Subject: Spraying drone for small and steep fields

Hello,

We supply spraying contractors and growers whose plots are too small, too steep or too wet for a tractor. We want a battery-powered crop-spraying drone to sell under our own name, about 400 a year. It should sit in the middle of the market: farm equipment, neither a toy nor a showpiece.

Each flight should carry 9.5 litres (9.5 kg) of spray in a 10-litre tank and put out at least 3 litres a minute. It must use ordinary farm spray tips with a 15 mm flange. A full drone has to stay up for at least 6 minutes, to reach the plot, empty the tank and come back. Take-off mass must stay under 25 kg, because our customers' permits end there.

Our customers already own chargers and 44.4 V, 16 Ah packs. The pack is 172 mm wide, 238 mm long and 87 mm high, with a carrying handle on top, and weighs 4.2 kg. The drone must take it, and changing it must be quick.

It works from a 2 m square platform on a trailer, and everything that turns must stay within that square. For the road it has to go into a space 900 mm square and 800 mm high. One person should be able to pack it up in the field with no tools and no loose parts to lose.

It will be wet with chemicals all day and hosed down at night, so we need IP55. It must hold its height over the crop and notice obstacles ahead and behind. Pilots are not always gentle: a 5 g landing with a full tank should bend nothing.

The maker is a light-metal and plastics shop. It cannot lay up carbon fibre, and a dedicated tool has to pay for itself at our volume.

Kind regards

**Design reasoning**

**Lift inside a two-metre square**

Mass comes first. Under the 25 kg limit, 9.5 kg of spray leaves 15.5 kg for the aircraft with its 4.2 kg battery. I budget 15.3, which makes 24.8 kg full.

The platform decides the rotors. Six would let the aircraft survive a lost motor, but inside 2 m they can be only about 650 mm across, which gives 2.0 m² of disc. Four of 813 mm give 2.08 m² with two fewer arms, hinges and drives. I take four, 1,300 mm apart on the diagonal. Neighbours stand 919 mm apart, so the turning blades cover 919 + 813 = 1,732 mm. The price is that one failed rotor brings the aircraft down. So that it falls on nobody, the autopilot must be set to refuse take-off without a fence and to stay inside it, which is still to be done; the pilot sets it far enough inside cleared ground that an aircraft failing at the fence still comes down on it. That distance must be worked out before the first flight.

In hover each rotor lifts 24.8 × 9.81 / 4 = 61 N. Ideal power is then about 420 W, or some 650 W at the shaft for a real propeller. At about 2,800 rpm that is 2.2 N m, against the motor's rated 2.5. Full thrust is 150 N and asks about 5.4 N m, against a peak of 6.5. Four rotors give 600 N, nearly two and a half times the weight. The motor is an outrunner of 100 rpm per volt with its hub screwed straight to the bell, so there is no reducer. Two 6901 bearings carry a 12 mm shaft; 150 N is small beside their static rating of about 1.4 kN.

**Folding past the tank**

With fixed arms the motor pods alone would measure 919 + 91 = 1,010 mm across, so the arms must fold. Folding them down fails on the nozzles. The tips hang 233 mm below the arm, and the hinge lies 339 mm from the centre, so the tips would swing in to about 106 mm from the centre and meet the tank. The arms therefore fold level, all clockwise, by 130 degrees, with the blades laid back along them. Stowed, the aircraft takes about 810 mm square and 690 mm of height.

Full thrust puts 150 N × 311 mm = 47 N m on each hinge. Two half shells overlap, and a screwed collar squeezes them together on a cone. A latch with one fixed position would loosen with wear; this collar can travel 5 mm further and take up 0.7 mm of diameter. Six turns free the fold; eight would take the collar off its thread, and even then the pod keeps it on the arm. The collar takes only part of the bending, so I size the pin for most of it. Its lugs stand 44.5 mm apart between centres, so the whole moment would load each with about 1.05 kN. Hinge halves and collar are PA6-GF30, moulded because there are 1,600 of each a year; the threads are cut on a lathe. Disc springs give a folded arm 0.9 N m of friction, enough to stay put on level ground. But it weighs about 1.5 kg, centred some 270 mm from the pin, and would swing on a slope of about 13 degrees. For slopes and the road each inner tube therefore carries a strap, which goes round the folded arm and draws it against its stop. In flight the strap lies wound round the tube.

Carbon tubes would be lighter, but the shop cannot make them. The arms are 6061 tube: 35 × 1.2 mm inboard and 40 × 0.8 mm outboard. The worst place is the inboard tube at its outer clamp, where 150 N × 497 mm = 75 N m gives just under 80 MPa on the net section. Two milled clamps per arm also space the body's 1.5 mm plates.

Leads and hose cross the fold in a braided sleeve over rounded lips. A loose coil in the outer tube can pay out 90 mm; the fold takes up to 75.

**Blades the shop can mould**

Each hand of blade is needed 1,600 times a year, so I plan two moulds. Glass-filled nylon is weaker than a laminate, so the blades are solid, with a wide eye and a 17 mm boss round a brass bush. At 4,440 rpm a blade pulls about 0.015 kg m × (465 rad/s)² = 3.2 kN. Hub and plate hold the pivot screw at both ends, so its 6 mm shoulder sees 3,200 / (2 × 28.3) = 57 MPa in shear. A full pack gives 50.4 V, enough for 5,040 rpm unloaded, so the speed controllers are capped at 4,440. I keep the mass forward in the section, because a nylon blade with a trailing tip would flutter. My estimate puts flutter near 5,500 rpm when the nylon is moist. No blade has been spun yet.

**Tank, pump and landing gear**

The tank hangs between the legs, close to the aircraft's centre, so the balance changes little as it empties. The battery lies on top of it. A battery above the body would have to share the roof with the satellite antennas; here it slides out to the rear once its plug is pulled and its strap is open. The tank is rotomoulded HDPE, since 400 a year would not pay for a blow mould. Its screws go into blind moulded-in inserts, so no screw hole can leak. Inserts stray as the plastic shrinks, so the holes over them allow 1.5 mm each way.

The pump stands on a low deck. Its inlet is at 120 mm and the tank's outlet at 205, so liquid runs to it. Eight tips at 0.45 L/min take 3.6 of the pump's 6.8 L/min. A spray boom would need a fold of its own, so the tips hang in pairs under the motors and fold with the arms. Rubber boots let the stems give when knocked.

In a 5 g landing, tank, spray and battery (about 15 kg) put 184 N on average on each of four hangers. Over 59 mm that bends the 4 mm sheet, of which 43 mm of width is left beside the screw holes, to 95 MPa. 5052-H32 yields at about 193, so one hanger may take more than its share. Legs, skids and rails are sawn tube in moulded nylon joints. Two rails tie the leaning legs together near the ground, so that they cannot spread.

**Keeping spray out of the electronics**

No hose enters the body. Each rises through a rubber duct into its arm, outboard of a foam bung that seals round the leads. The cover sits on a gasket, and the body has duckbill drains and a membrane vent. The motors stay open for cooling, with varnished windings and drain holes in the pods. Controllers are potted, with sealed phase plugs.

The battery feeds a heavy copper board: 75 A in hover, 272 A briefly. Pump and converters are fused. A blown fuse in an arm feed would stop a rotor, but without one a chafed lead could start a fire. Each feed therefore has a 100 A fuse on the board: at three quarters of its rating it carries 75 A, above the 68 A peak, so it blows only on a short. An anti-spark plug isolates the aircraft. I buy motor windings and magnets, controllers, pump, radars, autopilot, radios, antennas, nozzles and fittings.

**Building and repairing it**

The deck goes onto its rails first, then both sides of the landing gear, then the tank. The body's floor, inner arms, side panels and top plate follow. Each arm's strap is slid on ready wound, before the hinge closes the tube's end. Outer arms are hinged on, then the pods. Leads are threaded with their plugs on, so a harness can be replaced without soldering. The power board lifts out through a hatch under the avionics shelf. Propellers and battery go on last.

**Against the brief**

- Take-off under 25 kg with 9.5 litres: missed. Summed piece by piece, I estimate 16.7 kg with the battery against the 15.3 kg budget, mostly because of aluminium where laminate would serve. That makes 26.2 kg full. Until it loses weight, it may lift only about 8.2 litres, to be checked by weighing the first aircraft. More than 1.2 kg must come off, and bought carbon in place of the 2 kg of aluminium tube and plate would save only about 0.8. If the rest cannot be found, would 8.2 litres a flight do?
- 10-litre tank: about 10.5 litres to the brim by estimate; to be tested by filling.
- 3 L/min through standard tips: met, 8 × 0.45 = 3.6, and the nozzle caps are bored for the 15 mm flange.
- Six minutes: 80 % of 16 Ah at 75 A gives 10 minutes in steady hover, and less at 26.2 kg; to be tested.
- Platform: met when the aircraft stands square on it, 1,732 of 2,000 mm. Turned by 45 degrees it would take 1,300 + 813 = 2,113, so the platform needs marks for the skids, and landing on them has to be tried.
- Stowed space: met, about 810 mm square by 690 mm against 900 and 800, with the straps round the arms.
- No tools or loose parts: met; collars, blades and straps stay on. Packing by one person alone is still to be timed and tried.
- Customers' battery: the tray, 176 by 240 mm inside, takes its 172 by 238, and it lifts out over a 14 mm lip; how quickly it can be changed is to be tested. I still need from you the handle's height, drawn as about 17 mm, and the type of plug.
- IP55: to be tested. That shows nothing about chemicals, so the polycarbonate lamp lenses and ASA cover must also be soaked in your customers' sprays.
- Height and obstacles: one radar looks down, one ahead and one behind; to be tested in flight.
- 5 g landing: the hangers hold by calculation; the whole gear needs a drop test.
- 400 a year at a middle price: not costed. Before any tool is ordered, its price must be set against what it saves at this volume.

Two more risks are mine to close. The first blades must be spun to overspeed, dry and moist, before any flight. The tank's inserts need a trial moulding.

The model below still lacks the weight saving, and cannot be released for 9.5 litres before that is in.

design.py (build123d, millimetres) builds the pieces and their assembly, and ends with product, the parts list, where each made piece names the folder of its shop programs. Its other words: bodies: what moves as one, the first standing still; joins: how the copies of a body hold; joints: a tree, each at 0 in the pose drawn; stops: copies that meet at the end of a range; cables: drawn only; order: each copy with the way it comes from, and how far; show: about six seconds of the product at work; carries: the load of its use; yearly: how many are made in a year; spec: the ratings, loads, sizes and flows of such a product; drives: what moves each axis; tools: tool points with their payload; balances: it walks, flies, swims or balances. Part 1 of 5:

FILE: design.py
"""Folding four-rotor crop sprayer, 10 litres. It flies toward +y, and its skids lie along y."""

from functools import cache
from math import cos, radians, sin, tan

from build123d import *


# Airframe
ROTOR_R = 650
ARM_Z = 560
ARM_ANGLES = (45, 135, 225, 315)
ROTOR_TURNS = (-1, 1, -1, 1)  # 1: anticlockwise from above
ROTOR_POSE = (84, 90, 100, 90)

BODY_FLAT, BODY_FLAT_HALF = 155, 73
ROOT_R, ROOT_HALF = 177, 27
BODY_GAP = 50
BOTTOM_T, TOP_T = 1.5, 1.5
FLOOR_Z, ROOF_Z = ARM_Z - BODY_GAP / 2, ARM_Z + BODY_GAP / 2
BELLY_Z, LID_Z = FLOOR_Z - BOTTOM_T, ROOF_Z + TOP_T
TOP_INSET = 3
CLAMP_RADII, CLAMP_W, CLAMP_T, CLAMP_BOLT_Y, CLAMP_SLIT = (102, 153), 52, 8, 21.5, 3
CLAMP_PLAY, CLAMP_PIN, LEAD_IN = 0.1, (3, 10), 0.5  # the pin clocks the inner tube in its outer clamp
PANEL_WALL, PANEL_H, PANEL_FOOT, PANEL_SCREW_X, PANEL_SCREW_IN = 1.8, BODY_GAP + TOP_T, 14, 34, 8.5
PANEL_SEAM_X, PANEL_SEAM = 69, (1.6, 0.5)
GASKET_T, GASKET_GAP, GASKET_W = 4, 2.9, 16  # free and squeezed
STANDOFF_D, WASHER_M3 = 4.2, (7, 3.2, 0.5)  # self-clinching standoffs M3
COVER_T, COVER_SKIRT, COVER_SCREW_X, COVER_SCREW_IN, COVER_HOLE = 1.6, 4.5, 62, 9.5, 5
COVER_KEY = 10  # one front screw is set in by this, so that the cover and its antennas fit one way only
COVER_Z = LID_Z + GASKET_GAP + COVER_T
DOME = ((0, 141.2, -141, 141), (15, 132, -126, 140), (30, 107, -86, 134), (42.5, 71, -39, 119))  # height, half width, rear and front
DOME_INSIDE = ((-COVER_T, 140.2, -140.2, 139.4), (14.2, 130.8, -124.4, 138.4), (28.6, 106.2, -84.8, 133.2), (40.9, 70.6, -38.6, 118.6))
COVER_TOP = COVER_Z + DOME[-1][0]
POST_X, POST_Y, POST_D, POST_H, POST_FLANGE, POST_WALL, POST_SCREW = 39, 80, 30, 48, 50, 2, 20
POST_SEAL_T, POST_SEAL_GAP = 1.5, 1.2  # free and squeezed
POST_Z = COVER_TOP + POST_SEAL_GAP
ANTENNA_D, ANTENNA_H, POST_HOLE = 72, 7, 12
BOARD_SIZE, BOARD_T, BOARD_CORNER, BOARD_SCREW, BOARD_LIFT = (120, 144), 2, 18, (54, 22), 10
HATCH_PLAY, HATCH_NOTCH = 3, (96, 36)  # a notch over each arm plug lets two fingers and the arm's bung in
SHELF_SIZE, SHELF_T, SHELF_SCREW, SHELF_LIFT = (152, 92), 1.5, (70, 36), 4
SHELF_FLANGE = (120, 12)  # length and depth of the two flanges, which hang in the hatch
DAMPER, DAMPER_AT = (10, 10, 6), (17, 38)  # four gel pads carry the autopilot at 23 Hz, under a third of the blade-pass frequency
SHELF_TOP = ROOF_Z + SHELF_LIFT + SHELF_T
ARM_SOCKET_R, ARM_SOCKET_POLE, SIGNAL_R = 38, 5.45, 29
MAIN_PADS, LUG_L, LUG_NECK, LUG_BLADE, LUG_SPRING = ((0, 11), (0, -11)), 23, 6, 1.1, (11, 5.3, 1.2)  # plus and minus; conical washer DIN 6796
TERMINAL, TERMINAL_TAP, TERMINAL_ROWS, TERMINAL_PITCH, TERMINAL_PIN = (13, 13, 9), 7, 5, 2.54, 1.5  # press-fit blocks
GUARD_WALL, GUARD_PLAY, GUARD_H, GUARD_NOSE = 1.6, 0.25, 17, 12.5
PUMP_SOCKET, SENSOR_SOCKETS, RADAR_SOCKETS = (-46, -9), [(x, 8) for x in (-54, -46, -38)], ((0, 42), (-29, 4))
PILOT_SOCKETS = ((0, -41), (0, -31))  # signals with the first supply; second supply and radios
RADIO_PINS = 4  # from the middle of the second socket to the radios' pins
ARM_FUSE, ARM_FUSE_AT = (12, 8, 5), (20, 60)
LINK_AERIALS, TELEMETRY_AERIAL, AERIAL_L, AERIAL_STUD = ((132, 0), (-132, 0)), (66, 134), (48, 86), (6, 8)
GROMMET, POD_GROMMET = (25, 19, 31), (12, 8, 15)  # hole, bore and flange
GROMMET_AT, BELLY_TEE_Y = (84, -12), 66
DUCT_R, DUCT_HOLE, DUCT_BORE, DUCT_D, DUCT_LIP, DUCT_SQUEEZE = 128, 16, 12, 21, 1.5, 0.4
BODY_DRAINS, BODY_DRAIN_HOLE, BREATHER_AT, BREATHER_STUD = ((0, 125), (0, -125)), 10, (-60, 125), (12, 8)
M3_FREE, M4_FREE = 3.4, 4.5

# Arms; hinge sizes are measured along the arm from the pin
INNER_D, INNER_WALL, INNER_START = 35, 1.2, 98
OUTER_D, OUTER_WALL, OUTER_PLAY = 40, 0.8, 0.2
HINGE_R, HINGE_OFFSET, FOLD = 339, 33, 130
SLEEVE_D, SLEEVE_START, TUBE_STOP, ROOT_RIVET_X = 42, -62, -9, -51
ROOT_THROAT = 30.6  # a rounded lip keeps the loom off the inner tube's end
SHELL_D, SHELL_BORE, SHELL_START, SHELL_END, SHELL_LEAD, SCARF = 50, 40.7, 9, 48, 1.5, 0.6
CONE_D, DRAW_UP = (51, 48.8), 5  # the collar can go so much further up the cone, which takes up 0.7 mm of diameter
LUG_R, LUG_TOP, LUG_FOOT, TOP_LUG_T, FOOT_LUG_T, WEB_END = 8.5, 10, -40, 5, 6, (-44, -11)  # thrust pulls on the lower lug
STRUT_X, STRUT_ANGLE, STRUT_T = -13, 36, 4.5
WEB_POCKET_X, WEB_POCKET_Y, WEB_POCKET_ZS = (-38, -19, -10), -14.5, (-35.3, -22, -18.5, -2.5)  # a rib in the pocket carries the stop
DISC_SPRING, DISC_H = (15, 5.2, 0.6), 0.8  # two in series, each 1.05 high when free; the pin's nut sets them to 300 N, which give the fold 0.9 N m of friction
CLEVIS_PLAY, KNUCKLE_LEAD, WASHER_M5 = 0.5, 0.7, (10, 5.3, 1)
KNUCKLE_TOP, KNUCKLE_FOOT = LUG_TOP - TOP_LUG_T - CLEVIS_PLAY, LUG_FOOT + FOOT_LUG_T
KNUCKLE_END, KNUCKLE_BACK = 28, -11
CELL_XS, CELL_FLOORS, CELL_ZS, CELL_SINK = (7, 12.8, 25.3), (-29.5, -14), ((-29.5, -18.5), (-16, 0.2)), 1.5  # two cells make the knuckle a closed box against twisting
PIN_D, PIN_HEAD, PIN_THREAD, PIN_L, PIN_PLAY = 6, (10, 4.5), (5, 9.5), 50, 0.2
BUSH_D, BUSH_HEAD, BUSH_TOP = 8, 10.2, LUG_TOP + 0.5  # the head passes the upper lug and bears on the knuckle, so the springs bend no lug
SEAT_L, DRAFT = 18, 0.6  # a tube socket is parallel for this length, and has this draft beyond it
LOCK_THREAD, LOCK_PITCH, LOCK_TURNS, LOCK_START = 48, 3, (6, 8), 63  # turns until the fold is free, and until the collar is off
TIP_THREAD, TIP_END = LOCK_START - DRAW_UP, 86
LOCK_RING, LOCK_RING_X, LOCK_GROOVE = (45, 2), 52, (45.3, 2.5)  # an O-ring under the collar brakes it with about 1 N m, tight or not
TIP_STOP, TIP_WAIST, TIP_CORE = 12, 26, 39  # the outer tube runs on into both half shells
FOLD_THROAT, FOLD_FLARE, FOLD_WALL, FOLD_SPIGOT = 25, 6.5, 1.5, 3  # the bell mouth in the outer tube's end; an arm plug passes it
OUTER_START = TIP_STOP + FOLD_WALL
TIP_RIVET_X, TIP_RIVET_ANGLES, ARM_RIVET, FRAME_RIVET = 22, (22, 60), 4, 3.2
LANE_R, LANES = 8, ((30, 4.2), (150, 4.2), (90, 3))  # angle round the tube's axis and diameter of each lead in an arm
LOOM_D, LOOM_X = 13, (-70, 95)  # a braided sleeve binds leads and hose across the fold
BUNG_T, BUNG_SQUEEZE, BUNG_SLIT = 10, 0.9, 0.5
COLLAR_START, COLLAR_GRIP_END, COLLAR_D, COLLAR_TAIL_D, COLLAR_RIBS = KNUCKLE_END + DRAW_UP, 61, 56, 52, 16
RING_D, RING_T, RING_L, RING_BORE = 52, 5, 9, INNER_D - 0.6
ARM_STRAP, ARM_STRAP_R = (48.6, INNER_D, 20), 230  # as wound round the inner tube in flight; unwound, it ties the folded arm to this tube

# Motor pod and motor; heights are measured from the arm's axis
MOTOR_D, POD_DEPTH, POD_WALL = 91, 23, 1.5
SADDLE_START, SADDLE_END, SADDLE_R, CAP_GAP = -108, -60, 21.7, 0.8
EAR_XS, EAR_Y, EAR_T = (-99, -85), 25.5, 4
EAR_POST, CAP_RIB = (6.5, 11), (5, 0.8)  # a post under each clamp screw, and a rib over the cap between each pair
LAMP_X, LENS_D, LENS_H, LAMP_WINDOW = -47, 20, 9, 15
POD_RIVET_XS, POD_DRAINS, DRAIN_D = (-84, -70), ((0, -33), (0, 36), (-30, -14), (38.5, 0)), 5
POD_HOSE_X, GATE_PAD = -23, (12, 2)
SPIGOT_D, SPIGOT_L, SPIGOT_BORE, SPIGOT_GROOVE = 14.5, 12, 9, (12, 6, 2.5)  # the groove's diameter, width and distance from the floor
MOTOR_SCREW_R, BASE_T, BASE_WINDOW_R, BASE_WINDOW = 38, 5, 30, (40, 19)
BEARING, BEARING_SEAT = (12, 24, 6), 23.99  # 6901
BEARING_Z, TOWER_D, TOWER_H, GLUE_PLAY = (3.5, 31), 28, 38.5, 0.06
CLIP_GROOVE, CLIP_SLOT, CLIP_T, CLIP_Z = 25.2, 1.3, 1.2, 2.15  # DIN 472 24
STATOR_D, STATOR_H, STATOR_Z, SLOTS, POLES = 81, 20, 14, 36, 42
BELL_Z, BELL_TOP, BELL_T, BELL_BORE, BELL_WINDOW_R, BELL_WINDOW = 7, 45, 5, 89, 32.5, (26, 17)
BELL_BOSS_R, BELL_SPOKE_T, BELL_SEAM_Z, BELL_SEAM = 21, 3, 21, (0.7, 0.3)
MAGNET_Z, MAGNET_H = 13, 22
SHAFT_SEAT, SHAFT_HEAD, SHAFT_END = 13, (16, 2), BEARING_Z[0] + 0.8

# Propeller, 32 inch
PROP_D, PIVOT_R = 813, 43
HUB_W, HUB_T, HUB_PAD, HUB_PAD_H, HUB_POST, HUB_SCREW = 32, 5, 22, 7.5, 12, 11
ROOT_D, ROOT_T, WASHER_D, WASHER_T, PIVOT_D, HUB_PLATE_T = 42, 5.6, 18, 1, 12, 3
ROOT_BOSS_H, ROOT_BOSS_WALL = 17, 3.2  # the boss spreads the blade's pull along its bush
EYE_BUSH_D, EYE_BUSH_BORE, EYE_GROOVE, EYE_GROOVE_ZS = 16, PIVOT_D + 0.1, (2, 0.5), (1.5, 13.5)
PIVOT_SHOULDER, PIVOT_HOLE = 25, PIN_D + 0.03  # the bolt's shoulder fits reamed holes in hub and plate
PIVOT_Z = BELL_TOP + HUB_PAD_H
ROOT_PLAY, FRICTION_RING = 0.2, (WASHER_D, 1.5)  # an O-ring round the lower washer keeps the blade where it is laid
PIVOT_L = ROOT_BOSS_H + ROOT_PLAY + 2 * WASHER_T
# Blade sections: distance from the pivot, chord, leading edge's y and z, angle, thickness
BLADE = ((5, 40, 20, 8.5, 0, 5.2), (23, 39, 18.5, 9.8, 5, 5.8), (50, 49, 18.5, 14, 17.5, 6.6), (90, 67, 24, 16.5, 19, 6.6), (145, 66, 24, 16.5, 15.5, 5.7),
         (215, 54, 20, 16.5, 11.5, 4.7), (285, 41, 16, 17, 9, 3.3), (338, 29, 12, 17.5, 7.5, 2.2), (PROP_D / 2 - PIVOT_R, 14, 5, 17.5, 7, 1.5))  # the tip's mass lies on the blade's axis, against flutter
# Share of the chord, and share of the thickness there in the neck and in the wing, whose mass lies forward against flutter
SWELL = ((0, 0, 0), (0.04, 0.42, 0.55), (0.12, 0.7, 0.9), (0.24, 0.9, 1), (0.45, 1, 0.68), (0.72, 0.9, 0.2), (1, 0, 0))
BLADE_EDGE, BLADE_NECK = 0.8, 70

# Spray stems; fork sizes are measured from its crotch
STEM_D, STEM_WALL, BOOT_D, BOOT_L, BOOT_GRIP = 14, 0.8, 18.5, 34, 12
BOOT_BORE, BOOT_SQUEEZE, BOOT_STUD, BOOT_CLAMP = 9, 0.4, (4, 1.3), (5, 0.5)  # stud: diameter and height; clamp: width and thickness
FORK_Z, FORK_YAW, FORK_HALF, FORK_DROP = 420, 62, 68, 26
FORK_SOCKET, FORK_SEAT, FORK_TOP, FORK_BOLT_Z, FORK_SEAT_Y = 19, 6, 32, 26, 11.5
EYE_D, EYE_H, NOZZLE_THREAD, NOZZLE_L = 13, 18, 8, 42
EYE_FOOT = -FORK_DROP - EYE_H / 2
STEM_TOP = ARM_Z - POD_DEPTH - BOOT_L + BOOT_GRIP

# Landing gear; places on a leg are measured along it from the skid's axis
SKID_X, SKID_L, SKID_D, FOAM_D, FOAM_L = 306, 510, 18, 28, 166
SKID_Z = FOAM_D / 2
LEG_Y, LEG_D, LEG_LEAN, GEAR_WALL, SOCKET_PLAY = 68, 20, 18, 0.8, 0.3
LEG_START, LEG_END = 11, 537
TEE_D, TEE_BARREL, TEE_L, TEE_TOP, TEE_BOLT = 26, 24, 40, 42, 33
RAIL_Z, RAIL_STOP, RAIL_MOUTH, RAIL_BOLT, RAIL_TEE_TOP, RAIL_TEE_BOLT = 70, 16, 54, 26, 24, 16
PINCH_AT, PINCH_HALF, TEE_GAP = (-49, 15.5), 5.5, 0.6
SOCKET_L, SOCKET_FLANGE, SOCKET_T, SOCKET_SCREW_Y, SOCKET_BOLT = 46, (17.5, 26.5), 3, 21, 30
BRACE_AT, BRACE_W, BRACE_END, RADAR_AT, HANGER_AT = 215, 34, 122, 272, 396
SADDLE_L, SADDLE_WALL, SADDLE_FOOT, SADDLE_SCREW, SADDLE_NIP = 18, 1.8, (8, 5), 4.5, 0.5
BRACE_T, BRACKET_T = 1.5, 2
BOSS_HALF = 14.5
TIES_AT, LOW_TIE_AT, RAIL_TIE_X = (335, 445), 135, -215
LEAN_SIN, LEAN_COS = sin(radians(LEG_LEAN)), cos(radians(LEG_LEAN))
RAIL_AT, SOCKET_AT = (RAIL_Z - SKID_Z) / LEAN_COS, (BELLY_Z - SKID_Z) / LEAN_COS
RAIL_X, SOCKET_X = SKID_X - RAIL_AT * LEAN_SIN, SKID_X - SOCKET_AT * LEAN_SIN
LEG_UP = Vector(-LEAN_SIN, 0, LEAN_COS)

# Deck
DECK_T, DECK_X, DECK_HALF, DECK_SADDLE_X = 1.5, (-205, 225), 88, 183
DECK_Z = RAIL_Z + SKID_D / 2 + DECK_T
DECK_WINDOWS = ((72, -6, 68, 96), (166, 0, 64, 96), (-104, 42, 128, 68), (-54, -22, 48, 44), (-138, -76, 60, 12), (-182, -30, 30, 36))  # centre and size
DECK_WAIST = (60, 200, 44)  # centre, length and twice the depth of the notch in each edge
PUMP_Z, PUMP_PORT, PUMP_FOOT_H = 134, (100, 120), 9
PUMP_FEET = [(x, y) for x in (122, 210) for y in (-38, 38)]
METER_AT, METER_Z, METER_L, METER_SCREW = (-10, 48), 102, 80, 22
CAMERA_AT, CAMERA_Z, CAMERA_SIZE, CAMERA_SCREW = (-174, -40), 120, (50, 40, 60), 11
DRIVER_AT, DRIVER_SIZE, DRIVER_SCREW = (-112, -34), (50, 36, 34), 24
ALTIMETER_AT, ALTIMETER_SIZE, ALTIMETER_SCREW = (2, -14), (56, 56, 16), 20
DECK_TEE_AT = (-72, -70)
RADAR_SIZE, RADAR_CENTRE, RADAR_BOSS, RADAR_REACH, RADAR_SCREWS = (115, 16, 72), (230, 277), 8, 33, (23, 37)
RADAR_SEAM = (7, 1, 0.6)  # between radome and housing: its distance from the back, width and depth
ADAPTER_SIZE, ADAPTER_Y, ADAPTER_SCREW = (26, 28, 28), 105, 8

# Tank and battery
TANK_WALL, TANK_ROUND = 2.2, 8
TANK_TOP, TANK_BED, TANK_WAIST, TANK_KEEL, TANK_SUMP, OUTLET_Z = 408, 388, 310, 240, 226, 207
TANK_HALF, TANK_TAIL, TANK_CHEEK, TANK_CORNER, BED_HALF = 130, -152, 136, 22, 95
TANK_NOSE, NOSE_HALF = 224, 58
TANK_SLOPES = ((0, -118), (52, -112), (62, -60), (40, 60), (0, 110))  # where each sloping face reaches the keel's height
KEEL_HALF, KEEL_Y, KEEL_Z = 76, (-20, 124), 233
FLANK_X, FLANK_Y, FLANK_TOP = 79, (34, 160), 298  # a recess in each sloping side, beside the keel
OUTLET_Y, OUTLET_D, OUTLET_HOLE = -65, 48, 22
OUTLET_BUSH, G14 = (2, 8), (13.16, 1.337)  # flange and spigot; pipe thread G1/4
PAD_Y, PAD_HALF, PAD_TOP, PAD_SCREWS = -134, 50, 356, (38, 283, 337)
GROOVE_X, GROOVE_W, GROOVE_Z = 80, 22, 364
FILLER_Y, FILLER_D, FILLER_HOLE, FILLER_Z = 170, 68, 50, 396
NECK_D, NECK_PITCH, NECK_BORE, NECK_H, NECK_FLANGE, NECK_SPIGOT, RELIEF = 60, 3, 46, 26, 3, 5, 6
BASKET_D, BASKET_H, BASKET_Z = 43, 50, 6  # the basket's rim rests on a step in the neck
CAP_D, CAP_H, CAP_WALL, CAP_CORE, CAP_GROOVE, VENT_D = 74, 22, 2.5, 55.4, 61, 6
CAP_SEAL_T, CAP_SEAL_GAP = 2.5, 2  # free and squeezed
HANGER_T, HANGER_W, HANGER_TIP, HANGER_X, HANGER_DROP, HANGER_RIVET = 4, 50, 18, 113, 39, 9
INSERT_HEAD = 1  # an insert stands proud, so that its screw clamps metal on metal
INSERTS = {4: (6.4, 8, 10), 5: (7.6, 9.5, 12)}  # by thread: body, anchor across its flats, depth in the tank
# The tank's inserts stray by up to 1 % of their pitch. By thread: the hole that allows 1.5 mm each way, the insert's flange under it and the thick washer DIN 7349 over it
TANK_HOLES, INSERT_FLANGES, WIDE_WASHERS = {4: 7, 5: 8}, {4: 12, 5: 14}, {4: (12, 4.3, 1.6), 5: (15, 5.3, 2)}
TRAY_T, TRAY_HALF, TRAY_Y, TRAY_LIP, TRAY_SCREWS = 1, 89, (-132, 110), 20, [(x, y) for x in (-45, 45) for y in (-95, 80)]
TRAY_STOPS, TRAY_STOP_W, TRAY_CORNER = (14, 30), 150, 5  # heights of the rear lip and the front stop
TRAY_Z, CUSHION = TANK_BED + INSERT_HEAD, (22, 210, 6)
BATTERY_SIZE, BATTERY_Y = (172, 238, 87), -11
BATTERY_Z = TRAY_Z + TRAY_T + CUSHION[2]
STRAP_Y, STRAP_W, STRAP_T, STRAP_SLOT, STRAP_SLOT_Z = 18, 25, 1.5, (31, 4), 12
PLUG_AT = (184, -LEG_Y - LEG_D / 2 - 8, 431)

X, Y, Z = Vector(1, 0, 0), Vector(0, 1, 0), Vector(0, 0, 1)
CUT = Mode.SUBTRACT


def outline(points, plane=Plane.XY, radius=0):
    """A polygon, with its corners rounded."""
    with BuildSketch(plane) as sketch:
        Polygon(*points, align=None)
        if radius:
            fillet(sketch.vertices(), radius)
    return sketch.sketch


def blended(points, plane=Plane.XY):
    """A polygon; a corner that gives a third number is rounded with that radius."""
    with BuildSketch(plane) as sketch:
        Polygon(*[point[:2] for point in points], align=None)
        for x, y, radius in (point for point in points if len(point) == 3):
            fillet(sketch.vertices().sort_by_distance((x, y, 0))[0], radius)
    return sketch.sketch


def pad(width, height, radius, plane=Plane.XY):
    """A rectangle with round corners."""
    with BuildSketch(plane) as sketch:
        RectangleRounded(width, height, radius)
    return sketch.sketch


def strip(points, thickness, radius, plane):
    """The section of bent sheet, from its middle line and inside radius."""
    with BuildSketch(plane) as sketch:
        with BuildLine():
            FilletPolyline(*points, radius=radius + thickness / 2)
        trace(line_width=thickness)
    return sketch.sketch


def boss(d, start, way, length, taper=0, mode=Mode.ADD):
    """A round boss from a point along a direction."""
    with BuildSketch(Plane(start, z_dir=way)) as sketch:
        Circle(d / 2)
    extrude(sketch.sketch, amount=length, taper=taper, mode=mode)


def bore(d, start, way, depth, taper=0):
    boss(d, start, way, depth, taper, CUT)


def cross_hole(d, centre, way, reach=40):
    bore(d, Vector(centre) - way * reach, way, 2 * reach)


def lead_in(d, mouth, way, size=LEAD_IN):
    """A chamfer in the mouth of a bore."""
    bore(d + 2 * size, mouth, way, size + 0.2, 45)


def block(size, at, radius=0, mode=Mode.ADD):
    """A box that stands on a point, with its upright edges rounded."""
    with BuildSketch(Plane(at)) as sketch:
        RectangleRounded(*size[:2], radius) if radius else Rectangle(*size[:2])
    extrude(sketch.sketch, amount=size[2], mode=mode)


def turned(points, at=(0, 0, 0), mode=Mode.ADD):
    """An outline of (radius, z), revolved about an upright axis."""
    revolve(blended(points, Plane(at, x_dir=X, z_dir=-Y)), Axis(at, Z), mode=mode)


def turned_along_x(points, mode=Mode.ADD):
    """An outline of (x, radius), revolved about x."""
    revolve(blended(points), Axis.X, mode=mode)


def spin(point, angle):
    return tuple(Vector(*point).rotate(Axis.Z, angle))[:2]


def four(points, first=0):
    """The points, repeated at each quarter turn."""
    return [spin(point, first + 90 * k) for k in range(4) for point in points]


def both(points):
    """Half an outline, completed by its mirror image in x."""
    return [*points, *[(-x, y) for x, y in reversed(points)]]


BODY_CORNERS = four([(BODY_FLAT, -BODY_FLAT_HALF), (BODY_FLAT, BODY_FLAT_HALF), spin((ROOT_R, -ROOT_HALF), 45), spin((ROOT_R, ROOT_HALF), 45)])
CLAMP_BOLTS = four([(r, y) for r in CLAMP_RADII for y in (-CLAMP_BOLT_Y, CLAMP_BOLT_Y)], ARM_ANGLES[0])
PANEL_SCREWS = four([(x, PANEL_SCREW_IN - BODY_FLAT) for x in (-PANEL_SCREW_X, PANEL_SCREW_X)])
COVER_SCREWS = four([(x, COVER_SCREW_IN - BODY_FLAT) for x in (-COVER_SCREW_X, COVER_SCREW_X)])
COVER_SCREWS[5] = (COVER_KEY - COVER_SCREW_X, BODY_FLAT - COVER_SCREW_IN)
SOCKET_SCREWS = [(a * SOCKET_X, b * LEG_Y + y) for a in (1, -1) for b in (-1, 1) for y in (-SOCKET_SCREW_Y, SOCKET_SCREW_Y)]
BOARD_SCREWS = both([BOARD_SCREW, (BOARD_SCREW[0], -BOARD_SCREW[1])])
SHELF_SCREWS = both([SHELF_SCREW, (SHELF_SCREW[0], -SHELF_SCREW[1])])
DAMPERS = both([DAMPER_AT, (DAMPER_AT[0], -DAMPER_AT[1])])
TERMINAL_PINS = [tuple(place.position)[:2] for place in GridLocations(TERMINAL_PITCH, TERMINAL_PITCH, TERMINAL_ROWS, TERMINAL_ROWS)]
BOARD_X, BOARD_Y = BOARD_SIZE[0] / 2, BOARD_SIZE[1] / 2
BOARD_CORNERS = both([(BOARD_X - BOARD_CORNER, -BOARD_Y), (BOARD_X, BOARD_CORNER - BOARD_Y), (BOARD_X, BOARD_Y - BOARD_CORNER), (BOARD_X - BOARD_CORNER, BOARD_Y)])
POST_SCREWS = [(x, POST_Y + y) for x in (-POST_X, POST_X) for y in (-POST_SCREW, POST_SCREW)]
MOTOR_SCREWS = four([(MOTOR_SCREW_R, 0)], 45)
HUB_SCREWS = four([(HUB_SCREW, HUB_SCREW)])
EAR_SCREWS = [(x, y) for x in EAR_XS for y in (-EAR_Y, EAR_Y)]
TEE_SCREW = 11  # the mounting hole of a push-in tee lies this far from both its axes
BELLY_TEE_SCREWS = [spin((TEE_SCREW, TEE_SCREW - BELLY_TEE_Y), a) for a in (0, 180)]


def body_plan(inset=0, z=0):
    """The centre body seen from above."""
    with BuildSketch(Plane.XY.offset(z)) as plan:
        Polygon(*BODY_CORNERS, align=None)
        if inset:
            offset(amount=-inset, kind=Kind.INTERSECTION)
    return plan.sketch


# Centre body

def make_bottom_plate():
    with BuildPart() as plate:
        extrude(body_plan(), amount=BOTTOM_T)
        with BuildSketch():
            with Locations(*PANEL_SCREWS, *BOARD_SCREWS, *BELLY_TEE_SCREWS):
                Circle(M3_FREE / 2)
            with Locations(*CLAMP_BOLTS, *SOCKET_SCREWS):
                Circle(M4_FREE / 2)
            with Locations(GROMMET_AT, spin(GROMMET_AT, 180)):
                Circle(GROMMET[0] / 2)
            with PolarLocations(DUCT_R, 4, ARM_ANGLES[0]):
                Circle(DUCT_HOLE / 2)
            with Locations(*BODY_DRAINS):
                Circle(BODY_DRAIN_HOLE / 2)
            with Locations(BREATHER_AT):
                Circle(BREATHER_STUD[0] / 2 + 0.2)
            with Locations(*LINK_AERIALS, TELEMETRY_AERIAL):
                Circle(AERIAL_STUD[0] / 2 + 0.2)
        extrude(amount=BOTTOM_T, mode=CUT)
    return plate.part


def make_top_plate():
    """The power board lifts out through the hatch in its middle."""
    with BuildPart() as plate:
        extrude(body_plan(TOP_INSET), amount=TOP_T)
        with BuildSketch():
            Polygon(*BOARD_CORNERS, align=None)
            offset(amount=HATCH_PLAY)
            for angle in ARM_ANGLES[:2]:
                RectangleRounded(2 * HATCH_NOTCH[0], HATCH_NOTCH[1], 6, rotation=angle)
            with Locations(*CLAMP_BOLTS):
                Circle(M4_FREE / 2)
            with Locations(*COVER_SCREWS, *SHELF_SCREWS):
                Circle(STANDOFF_D / 2)
            with PolarLocations(127, 4):
                RectangleRounded(22, 92, 8)
            with PolarLocations(129, 4, ARM_ANGLES[0]):
                RectangleRounded(34, 26, 8)
        extrude(amount=TOP_T, mode=CUT)
    return plate.part


SHELF_SIDE = (SHELF_SIZE[1] - SHELF_T) / 2
SHELF = both([(SHELF_SIDE, SHELF_T - SHELF_FLANGE[1]), (SHELF_SIDE, SHELF_T / 2)])


def make_avionics_shelf():
    """It spans the hatch, and lifts off with the autopilot and both radios on it. Its flanges keep it from ringing with the rotors."""
    with BuildPart() as shelf:
        extrude(strip(SHELF, SHELF_T, SHELF_T, Plane.YZ), amount=SHELF_FLANGE[0] / 2, both=True)
        block((SHELF_SIZE[0], SHELF_SIZE[1] - 6 * SHELF_T, SHELF_T), (0, 0, 0), 6)
        with BuildSketch():
            with Locations(*SHELF_SCREWS):
                Circle(M3_FREE / 2)
            with Locations((-44, -24), (44, -24)):
                RectangleRounded(30, 18, 6)
        extrude(amount=SHELF_T, mode=CUT)
    return shelf.part


def make_arm_clamp():
    """A slit collar that also spaces the two plates; the tube's axis is z."""
    seat = INNER_D + CLAMP_PLAY
    with BuildPart() as clamp:
        with BuildSketch():
            RectangleRounded(CLAMP_W, BODY_GAP, 1.5)
            Circle(seat / 2, mode=CUT)
            Rectangle(CLAMP_W, CLAMP_SLIT, align=(Align.MIN, Align.CENTER), mode=CUT)
        extrude(amount=CLAMP_T / 2, both=True)
        for side in (1, -1):
            lead_in(seat, side * CLAMP_T / 2 * Z, -side * Z)
        for x in (-CLAMP_BOLT_Y, CLAMP_BOLT_Y):
            cross_hole(M4_FREE, (x, 0, 0), Y)
        bore(CLAMP_PIN[0], (0, 0, 0), Y, BODY_GAP)
    return clamp.part


def panel_line(inset):
    """The wall between two arm roots, seen from above."""
    root = ROOT_R - inset
    return both([(BODY_FLAT_HALF - inset / 6, inset - BODY_FLAT), spin((root, inset / 4 - ROOT_HALF), -45), spin((root, -0.2), -45)][::-1])


def panel_seam(x):
    """The section of a seam between the flat of a panel and its wings."""
    wide, deep = PANEL_SEAM
    return [(x - wide / 2, -BODY_FLAT), (x - wide / 4, deep - BODY_FLAT), (x + wide / 4, deep - BODY_FLAT), (x + wide / 2, -BODY_FLAT)]


def make_side_panel(drilled=True):
    with BuildPart() as panel:
        extrude(outline(panel_line(0) + panel_line(PANEL_WALL)[::-1]), amount=PANEL_H)
        foot = Plane((0, PANEL_WALL - BODY_FLAT, PANEL_WALL / 2), x_dir=X, z_dir=Y)
        extrude(outline(both([(44, -PANEL_WALL / 2), (44, PANEL_WALL / 2)]), foot), amount=PANEL_FOOT - PANEL_WALL, taper=0.6)
        for angle in ARM_ANGLES[2:]:
            bore(INNER_D + 0.6, (0, 0, BODY_GAP / 2), X.rotate(Axis.Z, angle), ROOT_R + 5)
        for x in (-PANEL_SEAM_X, PANEL_SEAM_X):
            extrude(outline(panel_seam(x)), amount=PANEL_H, dir=Z, mode=CUT)
        for x, y in PANEL_SCREWS[:2] if drilled else ():
            cross_hole(M3_FREE, (x, y, 0), Z, 5)
    return panel.part


def make_cover_gasket():
    """Closed-cell foam, drawn free. It lies across the joint of side panels and top plate."""
    with BuildPart() as gasket:
        extrude(body_plan(0.5), amount=GASKET_T)
        extrude(body_plan(GASKET_W), amount=GASKET_T, mode=CUT)
        for x, y in COVER_SCREWS:
            cross_hole(STANDOFF_D, (x, y, 0), Z)
    return gasket.part


def cover_form(wall):
    """The cover's outside or, less its wall, its inside: a skirt, a flat rim for the gasket and the dome."""
    with BuildPart() as form:
        loft([body_plan(wall - COVER_T - 0.7, -COVER_SKIRT), body_plan(wall - COVER_T - 0.4, -wall)], ruled=True)
        fillet(form.edges().group_by(Axis.Z)[-1], COVER_T + 0.8 - wall)
        loft([outline([(x * half / BODY_FLAT, (y * (front - rear) / BODY_FLAT + front + rear) / 2) for x, y in BODY_CORNERS], Plane.XY.offset(z), half / 5 - wall / 2)
              for z, half, rear, front in (DOME_INSIDE if wall else DOME)])
    return form.part


def make_cover():
    with BuildPart() as cover:
        add(cover_form(0))
        add(cover_form(COVER_T), mode=CUT)
        for points, d in ((COVER_SCREWS, COVER_HOLE), (POST_SCREWS, M3_FREE)):
            for x, y in points:
                cross_hole(d, (x, y, 0), Z, 60)
        for x in (-POST_X, POST_X):
            cross_hole(POST_HOLE, (x, POST_Y, 0), Z, 60)
    return cover.part


def make_antenna_post():
    foot, top = POST_D / 2 + 0.5, POST_D / 2 - 0.5
    with BuildPart() as post:
        turned([(foot - POST_WALL, 0), (POST_FLANGE / 2, 0), (POST_FLANGE / 2 - 0.05, POST_WALL), (foot + 0.8, POST_WALL), (foot, POST_WALL + 0.8), (top, POST_H),
                (5, POST_H), (5, POST_H - POST_WALL), (top - POST_WALL, POST_H - POST_WALL)])
        for y in (-POST_SCREW, POST_SCREW):
            cross_hole(M3_FREE, (0, y, 0), Z, 3)
    return post.part


def make_post_seal():
    with BuildPart() as seal:  # drawn free
        with BuildSketch():
            Circle(POST_FLANGE / 2)
            Circle(POST_HOLE / 2, mode=CUT)
            with Locations((0, -POST_SCREW), (0, POST_SCREW)):
                Circle(M3_FREE / 2, mode=CUT)
        extrude(amount=POST_SEAL_T)
    return seal.part


def make_power_board():
    with BuildPart() as board:
        extrude(outline(BOARD_CORNERS), amount=BOARD_T)
        for x, y in BOARD_SCREWS:
            cross_hole(3.2, (x, y, 0), Z)
        with BuildSketch():
            with Locations(*MAIN_PADS), Locations(*TERMINAL_PINS):
                Circle(TERMINAL_PIN / 2)
        extrude(amount=BOARD_T, mode=CUT)
        for side in (1, -1):
            for x, y in four([(ARM_SOCKET_R, side * ARM_SOCKET_POLE)], ARM_ANGLES[0]):
                cross_hole(3.8, (x, y, 0), Z)
    return board.part


def make_terminal_guard():
    """It stands round both battery terminals and between them. Each lug lies in a slot, which keeps it from turning."""
    well, pole = TERMINAL[0] + 2 * GUARD_PLAY, MAIN_PADS[0][1]
    back, sill = -well / 2 - GUARD_WALL, TERMINAL[2] - 0.1
    with BuildPart() as guard:
        block((GUARD_NOSE - back, 2 * (pole - back), GUARD_H), ((GUARD_NOSE + back) / 2, 0, 0), 2)
        block((GUARD_NOSE - back - 2 * GUARD_WALL, 2 * (pole + back), GUARD_H), ((GUARD_NOSE + back) / 2, 0, 0), 1, CUT)
        for x, y in MAIN_PADS:
            block((well, well, GUARD_H), (x, y, 0), mode=CUT)
            block((GUARD_NOSE, LUG_NECK + 2 * GUARD_PLAY, GUARD_H), (x + GUARD_NOSE, y, sill), mode=CUT)
    return guard.part


def make_hose_duct():
    """Drawn free, with its origin on the arm's axis. It snaps into the inner tube and the bottom plate, and so keeps the hose out of the body; what leaks in the tube runs out through it."""
    r, neck, floor, belly = DUCT_D / 2, (DUCT_HOLE + DUCT_SQUEEZE) / 2, FLOOR_Z - ARM_Z, BELLY_Z - ARM_Z
    with BuildPart() as tube_wall:
        boss(INNER_D, -X * DUCT_D, X, 2 * DUCT_D)
        cross_hole(INNER_D - 2 * INNER_WALL, (0, 0, 0), X)
        cross_hole(2 * neck, (0, 0, 0), Z)
    with BuildPart() as duct:
        turned([(0, 0), (r, 0), (r, floor), (neck, floor), (neck, belly), (neck + DUCT_LIP, belly), (neck + DUCT_LIP, belly - 0.5), (neck - 0.7, belly - 2.5), (0, belly - 2.5)])
        cross_hole(INNER_D - 2 * (INNER_WALL + DUCT_LIP), (0, 0, 0), X)
        add(tube_wall.part, mode=CUT)
        cross_hole(DUCT_BORE, (0, 0, 0), Z)
    return duct.part


# Arms

def tube(d, wall, length, way=Z):
    boss(d, (0, 0, 0), way, length)
    bore(d - 2 * wall, (0, 0, 0), way, length)


INNER_L = HINGE_R + TUBE_STOP - INNER_START
OUTER_L = ROTOR_R + SADDLE_END - HINGE_R - OUTER_START
INNER_HOSE_X, INNER_PIN_X, INNER_RIVET_X = DUCT_R - INNER_START, CLAMP_RADII[1] - INNER_START, HINGE_R + ROOT_RIVET_X - INNER_START
TIP_RIVET_WAYS = [(-Y).rotate(Axis.X, -angle) for angle in TIP_RIVET_ANGLES]
OUTER_RIVETS = [*[(TIP_RIVET_X - OUTER_START, way) for way in TIP_RIVET_WAYS], *[(OUTER_L + x - SADDLE_END, -Z) for x in POD_RIVET_XS]]
RIVET_PLAY = 0.1


def make_inner_tube():
    with BuildPart() as part:
        tube(INNER_D, INNER_WALL, INNER_L, X)
        bore(DUCT_HOLE, (INNER_HOSE_X, 0, 0), -Z, INNER_D)
        cross_hole(ARM_RIVET + RIVET_PLAY, (INNER_RIVET_X, 0, 0), Y)
        bore(CLAMP_PIN[0] + 0.1, (INNER_PIN_X, 0, 0), Z, INNER_D)
    return part.part


def make_outer_tube():
    with BuildPart() as part:
        tube(OUTER_D, OUTER_WALL, OUTER_L, X)
        for x, way in OUTER_RIVETS:
            bore(ARM_RIVET + RIVET_PLAY, (x, 0, 0), way, OUTER_D)
    return part.part


def make_arm_bung():
    """Closed-cell foam, drawn free. Its slits take the leads with their plugs on; pushed into the inner tube's mouth, it closes them and shuts the wet arm off from the body."""
    with BuildPart() as bung:
        with BuildSketch():
            Circle(INNER_D / 2 - INNER_WALL + BUNG_SQUEEZE)
            for angle, d in LANES:
                with Locations(spin((LANE_R, 0), angle)):
                    Circle(d / 2, mode=CUT)
                    Rectangle(INNER_D, BUNG_SLIT, angle, align=(Align.MIN, Align.CENTER), mode=CUT)
        extrude(amount=BUNG_T)
    return bung.part


def make_fold_bush():
    """A bell mouth, whose flange lies between the outer tube's end and its stop. The loom slides on it, clear of the tube's edge and of the rivets' tails."""
    throat, rim, spigot, end = FOLD_THROAT / 2, OUTER_D / 2, OUTER_D / 2 - OUTER_WALL - 0.3, FOLD_WALL + FOLD_SPIGOT
    with BuildPart() as bush:
        turned([(rim, 0), (throat, 0, FOLD_FLARE - 0.6), (throat, FOLD_FLARE, 0.5), (throat + FOLD_WALL, FOLD_FLARE), (throat + FOLD_WALL, FOLD_WALL, FOLD_FLARE - 0.6 - FOLD_WALL), (rim, FOLD_WALL)])
        turned([(spigot, 1), (spigot, end - 0.5), (spigot - 0.5, end), (spigot - 1.2, end), (spigot - 1.4, 1)])
    return bush.part


def make_root_ring():
    """Drawn free. It is stretched onto the tube and pushed home once the side panels are in."""
    with BuildPart() as ring:
        turned([(RING_BORE / 2, 0), (RING_D / 2, 0), (RING_D / 2 - 0.5, RING_T - 1), (RING_D / 2 - 1.5, RING_T), (INNER_D / 2 + 3, RING_T), (INNER_D / 2 + 1.5, RING_L), (RING_BORE / 2, RING_L)])
    return ring.part


def scarf_side(side):
    """All that lies on one side of the slanted face on which the two half shells meet."""
    return outline([(SHELL_START, -SCARF), (SHELL_END, SCARF), (SHELL_END, side * 45), (SHELL_START, side * 45)])


def round_pin(angle):
    return tuple(Vector(0, -HINGE_OFFSET) + Vector(LUG_R, 0).rotate(Axis.Z, angle))[:2]


def lug_outline(first, last, corners):
    """A lug: an arc round the pin between two angles, and its web through the corners."""
    with BuildSketch() as plan:
        with BuildLine():
            CenterArc((0, -HINGE_OFFSET), LUG_R, first, last - first)
            Polyline(round_pin(last), *corners, round_pin(first))
        make_face()
    return plan.sketch


HEEL_WAY = Vector(1, 0).rotate(Axis.Z, -FOLD)  # the knuckle's flat heel lies along this when the arm is folded
HEEL_AT = Vector(round_pin(-90 - FOLD))
CLEVIS = [tuple(HEEL_AT + HEEL_WAY * 30)[:2], tuple(HEEL_AT - HEEL_WAY * 2.2)[:2], (-4.7, 0), (SHELL_START + 3, 0), (SHELL_START + 3, -60), (-25, -60)]


def opening(length):
    """How far a socket of this length opens toward its mouth."""
    return (length - SEAT_L) * tan(radians(DRAFT))


def cone_at(x):
    """A point of the cone on which the collar squeezes the shells."""
    return x, (CONE_D[0] + (CONE_D[1] - CONE_D[0]) * (x - COLLAR_START) / (SHELL_END - COLLAR_START)) / 2


def web_pocket():
    """It cores the web between the sleeve, the lugs' post and the strut; seen from the side."""
    (end, rib, post), (foot, low, high, top) = WEB_POCKET_X, WEB_POCKET_ZS
    slope, start = tan(radians(STRUT_ANGLE)), LUG_FOOT + STRUT_T / cos(radians(STRUT_ANGLE))
    return [(post, foot), (post, low), (rib, low), (rib, high), (post, high), (post, top), (end, top), (end, start + (STRUT_X - end) * slope), (STRUT_X - (foot - start) / slope, foot)]

def make_hinge_root(drilled=True):
    """The body's half of the fold: a sleeve on the inner tube, two lugs and the half shell on the side away from the pin."""
    sleeve, shell, seat, throat = SLEEVE_D / 2, SHELL_D / 2, (INNER_D + SOCKET_PLAY) / 2, ROOT_THROAT / 2
    mouth = seat + opening(TUBE_STOP - SLEEVE_START)
    with BuildPart() as hinge:
        for side, face in ((1, LUG_TOP), (-1, LUG_FOOT)):
            extrude(lug_outline(222, 360, [(LUG_R, WEB_END[1]), WEB_END]), amount=abs(face), dir=side * Z, taper=DRAFT)
        extrude(outline([(-35, -13.7), (-11.6, -30.8), (-6.2, -22.5), (-6.2, -13.7)], Plane.XY.offset(LUG_TOP), 1), amount=LUG_TOP - 1.2, dir=-Z, taper=DRAFT, mode=CUT)
        extrude(pad(7, 14, 2, Plane((-7, -20.5, LUG_FOOT))), amount=1.5, taper=15, mode=CUT)  # it cores the foot of the post
        extrude(outline(web_pocket(), Plane.XZ.offset(-WEB_POCKET_Y), 1), amount=HINGE_OFFSET, dir=-Y, taper=-DRAFT, mode=CUT)
        extrude(outline(CLEVIS, Plane.XY.offset(KNUCKLE_FOOT)), amount=KNUCKLE_TOP + CLEVIS_PLAY - KNUCKLE_FOOT, dir=Z, mode=CUT)
        split(bisect_by=Plane((STRUT_X, 0, LUG_FOOT), z_dir=Z.rotate(Axis.Y, STRUT_ANGLE)))
        for side in (1, -1):
            boss(2 * ARM_RIVET + 1, (ROOT_RIVET_X, side * (seat + 0.5), 0), side * Y, sleeve + 0.5 - seat, 2)
        turned_along_x([(SLEEVE_START, 0), (SLEEVE_START, sleeve - 0.6), (SLEEVE_START + 0.6, sleeve), (0, sleeve), (SHELL_START - 1, shell), cone_at(COLLAR_START),
                        cone_at(SHELL_END - 0.2 - SHELL_LEAD), (SHELL_END - 0.2, CONE_D[1] / 2 - SHELL_LEAD), (SHELL_END - 0.2, 0)])
        turned_along_x([(SLEEVE_START, 0), (SLEEVE_START, mouth + 0.4), (SLEEVE_START + 0.4, mouth), (TUBE_STOP - SEAT_L, seat), (TUBE_STOP, seat), (TUBE_STOP, throat, 0.6), (TUBE_STOP + 3.5, throat, 3),
                        (TUBE_STOP + 6, seat), (-1, seat + 0.2), (SHELL_START - 1, SHELL_BORE / 2 - 0.2), (SHELL_END, SHELL_BORE / 2 + 0.2), (SHELL_END, 0)], CUT)
        extrude(scarf_side(-1), amount=SHELL_D, both=True, mode=CUT)
        cross_hole(PIN_D + PIN_PLAY, (0, -HINGE_OFFSET, 0), Z)
        bore(BUSH_HEAD + PIN_PLAY, (0, -HINGE_OFFSET, LUG_TOP), -Z, TOP_LUG_T)
        lead_in(BUSH_HEAD + PIN_PLAY, (0, -HINGE_OFFSET, LUG_TOP), -Z, 0.3)
        if drilled:
            cross_hole(ARM_RIVET + RIVET_PLAY, (ROOT_RIVET_X, 0, 0), Y)
    return hinge.part


def knuckle_cells(grow=0):
    """They core the knuckle from the side: shallow beside the pin, and deep beyond it, where they sink into the shell."""
    shallow, deep, end = CELL_XS
    with BuildPart() as cells:
        for foot, top in CELL_ZS:
            for start, floor, inset in zip((shallow, deep), CELL_FLOORS, (-grow, 0.3 - grow)):
                corners = [(start - grow, foot + inset), (end - inset, foot + inset), (end - inset, top - inset), (start - grow, top - inset)]
                extrude(outline(corners, Plane.XZ.offset(-floor - grow), 1), amount=SHELL_D, dir=-Y, taper=-DRAFT)
        cross_hole(SHELL_D - 2 * (CELL_SINK + grow), (0, 0, 0), X)
    return cells.part


def make_hinge_tip(drilled=True):
    """The motor's half of the fold: the knuckle, the half shell on its side and a threaded socket, bored for the outer tube."""
    shell, thread, start, heel = SHELL_D / 2, LOCK_THREAD / 2, SHELL_START + 0.3, -HINGE_OFFSET - LUG_R
    with BuildPart() as hinge:
        for side, face in ((1, KNUCKLE_TOP), (-1, KNUCKLE_FOOT)):
            extrude(lug_outline(80, 270, [(15, heel), (KNUCKLE_END, -29), (KNUCKLE_END, KNUCKLE_BACK), (start + 0.2, KNUCKLE_BACK), (start + 0.2, -26)]), amount=abs(face), dir=side * Z, taper=DRAFT)
            chamfer(hinge.faces().sort_by(Axis((0, 0, 0), side * Z))[-1].edges(), KNUCKLE_LEAD)
            bore(BUSH_D - 0.3, (0, -HINGE_OFFSET, face), -side * Z, abs(face), DRAFT)
        turned_along_x([(start, 0), (start, shell), (KNUCKLE_END + 2, shell), cone_at(COLLAR_START), cone_at(SHELL_END - 0.2), (SHELL_END + 0.5, thread - 0.3), (TIP_THREAD - 1, thread - 0.3), (TIP_THREAD, thread),
                        (TIP_END - 1.8, thread), (TIP_END, thread - 1.8), (TIP_END, 0)])
        turned_along_x([(start, 0), (start, TIP_CORE / 2), (TIP_WAIST, TIP_CORE / 2 - 0.2), (TIP_END, TIP_CORE / 2 + 0.4), (TIP_END, 0)], CUT)
        extrude(scarf_side(1), amount=SHELL_D, both=True, mode=CUT)
        add(knuckle_cells(), mode=CUT)
        if drilled:
            bore(OUTER_D + OUTER_PLAY, (TIP_STOP, 0, 0), X, TIP_END)
            lead_in(OUTER_D + OUTER_PLAY, (TIP_END, 0, 0), -X)
            turned_along_x([(LOCK_RING_X + x * LOCK_GROOVE[1] / 2, r) for x, r in ((-1, shell), (-1, LOCK_GROOVE[0] / 2), (1, LOCK_GROOVE[0] / 2), (1, shell))], CUT)
            cross_hole(BUSH_D, (0, -HINGE_OFFSET, 0), Z)
            for way in TIP_RIVET_WAYS:
                bore(ARM_RIVET + RIVET_PLAY, (TIP_RIVET_X, 0, 0), way, shell + 1)
    return hinge.part


def make_lock_collar(threaded=True):
    """Its cone squeezes the two half shells together, and the bore behind it rides on the O-ring; z runs along the arm from the pin."""
    mouth, thread, grip, tail = cone_at(COLLAR_START)[1], LOCK_THREAD / 2, COLLAR_D / 2, COLLAR_TAIL_D / 2
    with BuildPart() as collar:
        turned([(0, COLLAR_START), (grip + 0.4, COLLAR_START), (grip - 0.2, COLLAR_GRIP_END), (tail + 0.3, COLLAR_GRIP_END + 2), (tail, TIP_END), (0, TIP_END)])
        with BuildSketch(Plane.XY.offset(COLLAR_START)):
            with PolarLocations(grip - 0.6, COLLAR_RIBS):
                Rectangle(4.4, 4.4)
        extrude(amount=COLLAR_GRIP_END - COLLAR_START - 1, taper=0.8)
        turned([(0, COLLAR_START), (mouth + SHELL_LEAD - 0.2, COLLAR_START), cone_at(COLLAR_START + SHELL_LEAD)[::-1], cone_at(SHELL_END)[::-1], (thread + 0.2, LOCK_START - 0.5), (thread, LOCK_START), (0, LOCK_START)], mode=CUT)
        bore(LOCK_THREAD if threaded else LOCK_THREAD - 4.4, (0, 0, TIP_END), -Z, TIP_END - LOCK_START, 0 if threaded else -DRAFT)
    return collar.part


def sleeve(outside, inside, length, lead=0.3):
    """A turned sleeve with a lead-in at each end."""
    r = outside / 2
    with BuildPart() as part:
        turned([(inside / 2, 0), (r - lead, 0), (r, lead), (r, length - lead), (r - lead, length), (inside / 2, length)] if lead else [(inside / 2, 0), (r, 0), (r, length), (inside / 2, length)])
    return part.part


BUSH_R, BUSH_FOOT = (BUSH_D - 0.06) / 2, KNUCKLE_FOOT + 1
BUSH_BORE = PIN_D + 0.03
BUSH_PROFILE = [(BUSH_R - 0.5, BUSH_FOOT), (BUSH_R, BUSH_FOOT + 0.5), (BUSH_R, KNUCKLE_TOP), (BUSH_HEAD / 2, KNUCKLE_TOP), (BUSH_HEAD / 2, BUSH_TOP)]
BEARING_SPACER = (BEARING[1] - 0.15, 22, BEARING_Z[1] - BEARING_Z[0] - BEARING[2])
SHAFT_SPACER = (15.5, 12.1, BELL_TOP - BELL_T - BEARING_Z[1] - BEARING[2])
INNER_SPACER = (*SHAFT_SPACER[:2], BEARING_SPACER[2])
SHAFT_WASHER = (SHAFT_SPACER[0], 5.3, 3)
PIVOT_BUSH = (PIVOT_D - 0.1, PIN_D + 0.1, PIVOT_L)
HUB_SPACER = (9, 3.2, PIVOT_L)


def make_hinge_bush():
    """It stands still with the pin, and the knuckle turns on it."""
    with BuildPart() as bush:
        turned([(BUSH_BORE / 2, BUSH_FOOT), *BUSH_PROFILE, (BUSH_BORE / 2, BUSH_TOP)])
    return bush.part


# Motor pod and motor

SPIGOT_WAIST = (-SPIGOT_GROOVE[2], -SPIGOT_GROOVE[2] - SPIGOT_GROOVE[1])


def ears(z, way):
    """The clamp's two flanges."""
    extrude(pad(EAR_XS[1] - EAR_XS[0] + 12, 2 * EAR_Y + 9, 4, Plane((sum(EAR_XS) / 2, 0, z))), amount=EAR_T, dir=way, taper=3)


def pod_hollow():
    """The inside of the cup, less the pillars for the motor's screws."""
    r, floor = MOTOR_D / 2 - POD_WALL, POD_WALL - POD_DEPTH
    with BuildPart() as hollow:
        turned([(0, 0), (r, 0), (r - 0.9, floor + 2), (r - 2.8, floor), (0, floor)])
        with BuildSketch(Plane.XY.offset(floor)):
            with PolarLocations(MOTOR_SCREW_R + 10, 4, 45):
                SlotCenterToCenter(20, 9)
        extrude(amount=-floor, taper=2, mode=CUT)
    return hollow.part


def make_motor_pod(drilled=True):
    """The controller's cup, which drains through its floor, with the lower half of the tube clamp. Two rivets hold it upright on the tube."""
    rim, floor = MOTOR_D / 2, POD_WALL - POD_DEPTH
    with BuildPart() as pod:
        turned([(0, 0), (rim, 0), (rim - 0.7, 3 - POD_DEPTH), (rim - 3.5, -POD_DEPTH), (0, -POD_DEPTH)])
        turned_along_x([(SADDLE_START, 0), (SADDLE_START + 0.7, SADDLE_R), (-30, SADDLE_R), (-30, 0)])
        split(bisect_by=Plane.XY, keep=Keep.BOTTOM)
        ears(0, -Z)
        with BuildSketch():
            with Locations(*[(x, 0) for x in EAR_XS]):
                SlotCenterToCenter(2 * EAR_Y, EAR_POST[0], rotation=90)
        extrude(amount=-EAR_POST[1], taper=2)
        block((2, GATE_PAD[0], GATE_PAD[1]), (rim - 0.9, 0, -GATE_PAD[1]))
        boss(LENS_D + 2, (LAMP_X, 0, -14), -Z, POD_DEPTH - 14, 2)
        boss(SPIGOT_D, (0, 0, -POD_DEPTH), -Z, SPIGOT_L, 1.5)
        add(pod_hollow(), mode=CUT)
        turned_along_x([(SADDLE_START - 1, 0), (SADDLE_START - 1, OUTER_D / 2), (SADDLE_END, OUTER_D / 2), (SADDLE_END + 0.1, OUTER_D / 2 - 1), (-36, OUTER_D / 2 - 1), (-36, 0)], CUT)
        for x, y in MOTOR_SCREWS:
            for z, way in ((0, -Z), (-POD_DEPTH, Z)):
                bore(M4_FREE - 0.3, (x, y, z), way, POD_DEPTH / 2, 2.5)
        for points, d in ((MOTOR_SCREWS, M4_FREE), (EAR_SCREWS, 3), (POD_DRAINS, DRAIN_D), ([(x, 0) for x in POD_RIVET_XS], ARM_RIVET + RIVET_PLAY)) if drilled else ():
            for x, y in points:
                cross_hole(d, (x, y, 0), Z)
        bore(LAMP_WINDOW, (LAMP_X, 0, -POD_DEPTH), Z, 12, -2)
        bore(SPIGOT_BORE, (0, 0, floor), -Z, SPIGOT_L, 3)
        if drilled:
            turned([(SPIGOT_GROOVE[0] / 2, z) for z in SPIGOT_WAIST] + [(SPIGOT_D, z) for z in SPIGOT_WAIST[::-1]], (0, 0, -POD_DEPTH), CUT)
        bore(POD_GROMMET[0], (POD_HOSE_X, 0, -POD_DEPTH), Z, POD_WALL, -3)
    return pod.part


def make_pod_cap(drilled=True):
    """The upper half of the tube clamp, with a lid over the pod's neck."""
    with BuildPart() as cap:
        block((24, 2 * SADDLE_R - 1, POD_WALL), (SADDLE_END + 12.5, 0, CAP_GAP))
        bore(MOTOR_D + 0.6, (0, 0, 0), Z, 10)
        turned_along_x([(SADDLE_START, 0), (SADDLE_START + 0.7, SADDLE_R), (SADDLE_END + 2, SADDLE_R), (SADDLE_END + 3.2, 0.5), (SADDLE_END + 3.2, 0)])
        for x in EAR_XS:
            wide, high = CAP_RIB[0] / 2, SADDLE_R + CAP_RIB[1]
            turned_along_x([(x - wide, 0), (x - wide + 0.7, high, 0.4), (x + wide - 0.7, high, 0.4), (x + wide, 0)])
        ears(CAP_GAP, Z)
        turned_along_x([(SADDLE_START - 1, 0), (SADDLE_START - 1, OUTER_D / 2), (SADDLE_END, OUTER_D / 2), (SADDLE_END + 1, 0.5), (SADDLE_END + 1, 0)], CUT)
        split(bisect_by=Plane.XY.offset(CAP_GAP))
        for x, y in EAR_SCREWS if drilled else ():
            cross_hole(M3_FREE, (x, y, 0), Z)
    return cap.part


def make_lamp_lens():
    r, spigot = LENS_D / 2, LAMP_WINDOW / 2 - 0.05
    with BuildPart() as lens:
        turned([(0, -LENS_H), (r - 2.5, -LENS_H), (r - 0.6, 2 - LENS_H), (r - 0.03, -1.6), (r, 0), (spigot, 0), (spigot, 2), (spigot - 1.4, 2), (spigot - 1.8, 2.5 - LENS_H), (0, 2.5 - LENS_H)])
    return lens.part


BASE_PROFILE = [(BEARING[1] / 2 + 0.4, 0), (MOTOR_D / 2, 0), (MOTOR_D / 2, BASE_T), (TOWER_D / 2 + 2, BASE_T), (TOWER_D / 2 + 2, STATOR_Z), ((TOWER_D - GLUE_PLAY) / 2, STATOR_Z),
                ((TOWER_D - GLUE_PLAY) / 2, TOWER_H - 0.6), (TOWER_D / 2 - 0.6, TOWER_H), (10, TOWER_H), (10, BEARING_Z[1] + BEARING[2]), (BEARING_SEAT / 2, BEARING_Z[1] + BEARING[2]), (BEARING_SEAT / 2, 0.4)]


def make_motor_base():
    """Carries the stator outside its tower, and two 6901 bearings inside it, between a lip and a circlip."""
    with BuildPart() as base:
        turned(BASE_PROFILE)
        bore(CLIP_GROOVE, (0, 0, CLIP_Z), Z, CLIP_SLOT)
        with BuildSketch():
            with PolarLocations(BASE_WINDOW_R, 4):
                SlotOverall(*BASE_WINDOW, rotation=90)
            with Locations(*MOTOR_SCREWS):
                Circle(4 / 2)
        extrude(amount=BASE_T, mode=CUT)
    return base.part


BELL_RIM = BELL_TOP - BELL_T + BELL_SPOKE_T
BELL_PROFILE = [(SHAFT_SEAT / 2, BELL_TOP - 0.3), (SHAFT_SEAT / 2 + 0.3, BELL_TOP), (BELL_BOSS_R, BELL_TOP), (BELL_BOSS_R + BELL_TOP - BELL_RIM, BELL_RIM), (MOTOR_D / 2 - 1, BELL_RIM), (MOTOR_D / 2, BELL_RIM - 1),
                (MOTOR_D / 2, BELL_Z), (BELL_BORE / 2 + 0.3, BELL_Z), (BELL_BORE / 2, BELL_Z + 0.3), (BELL_BORE / 2, MAGNET_Z + MAGNET_H), (BELL_BORE / 2 - 0.8, MAGNET_Z + MAGNET_H),
                (BELL_BORE / 2 - 0.8, BELL_TOP - BELL_T), (SHAFT_SEAT / 2, BELL_TOP - BELL_T)]
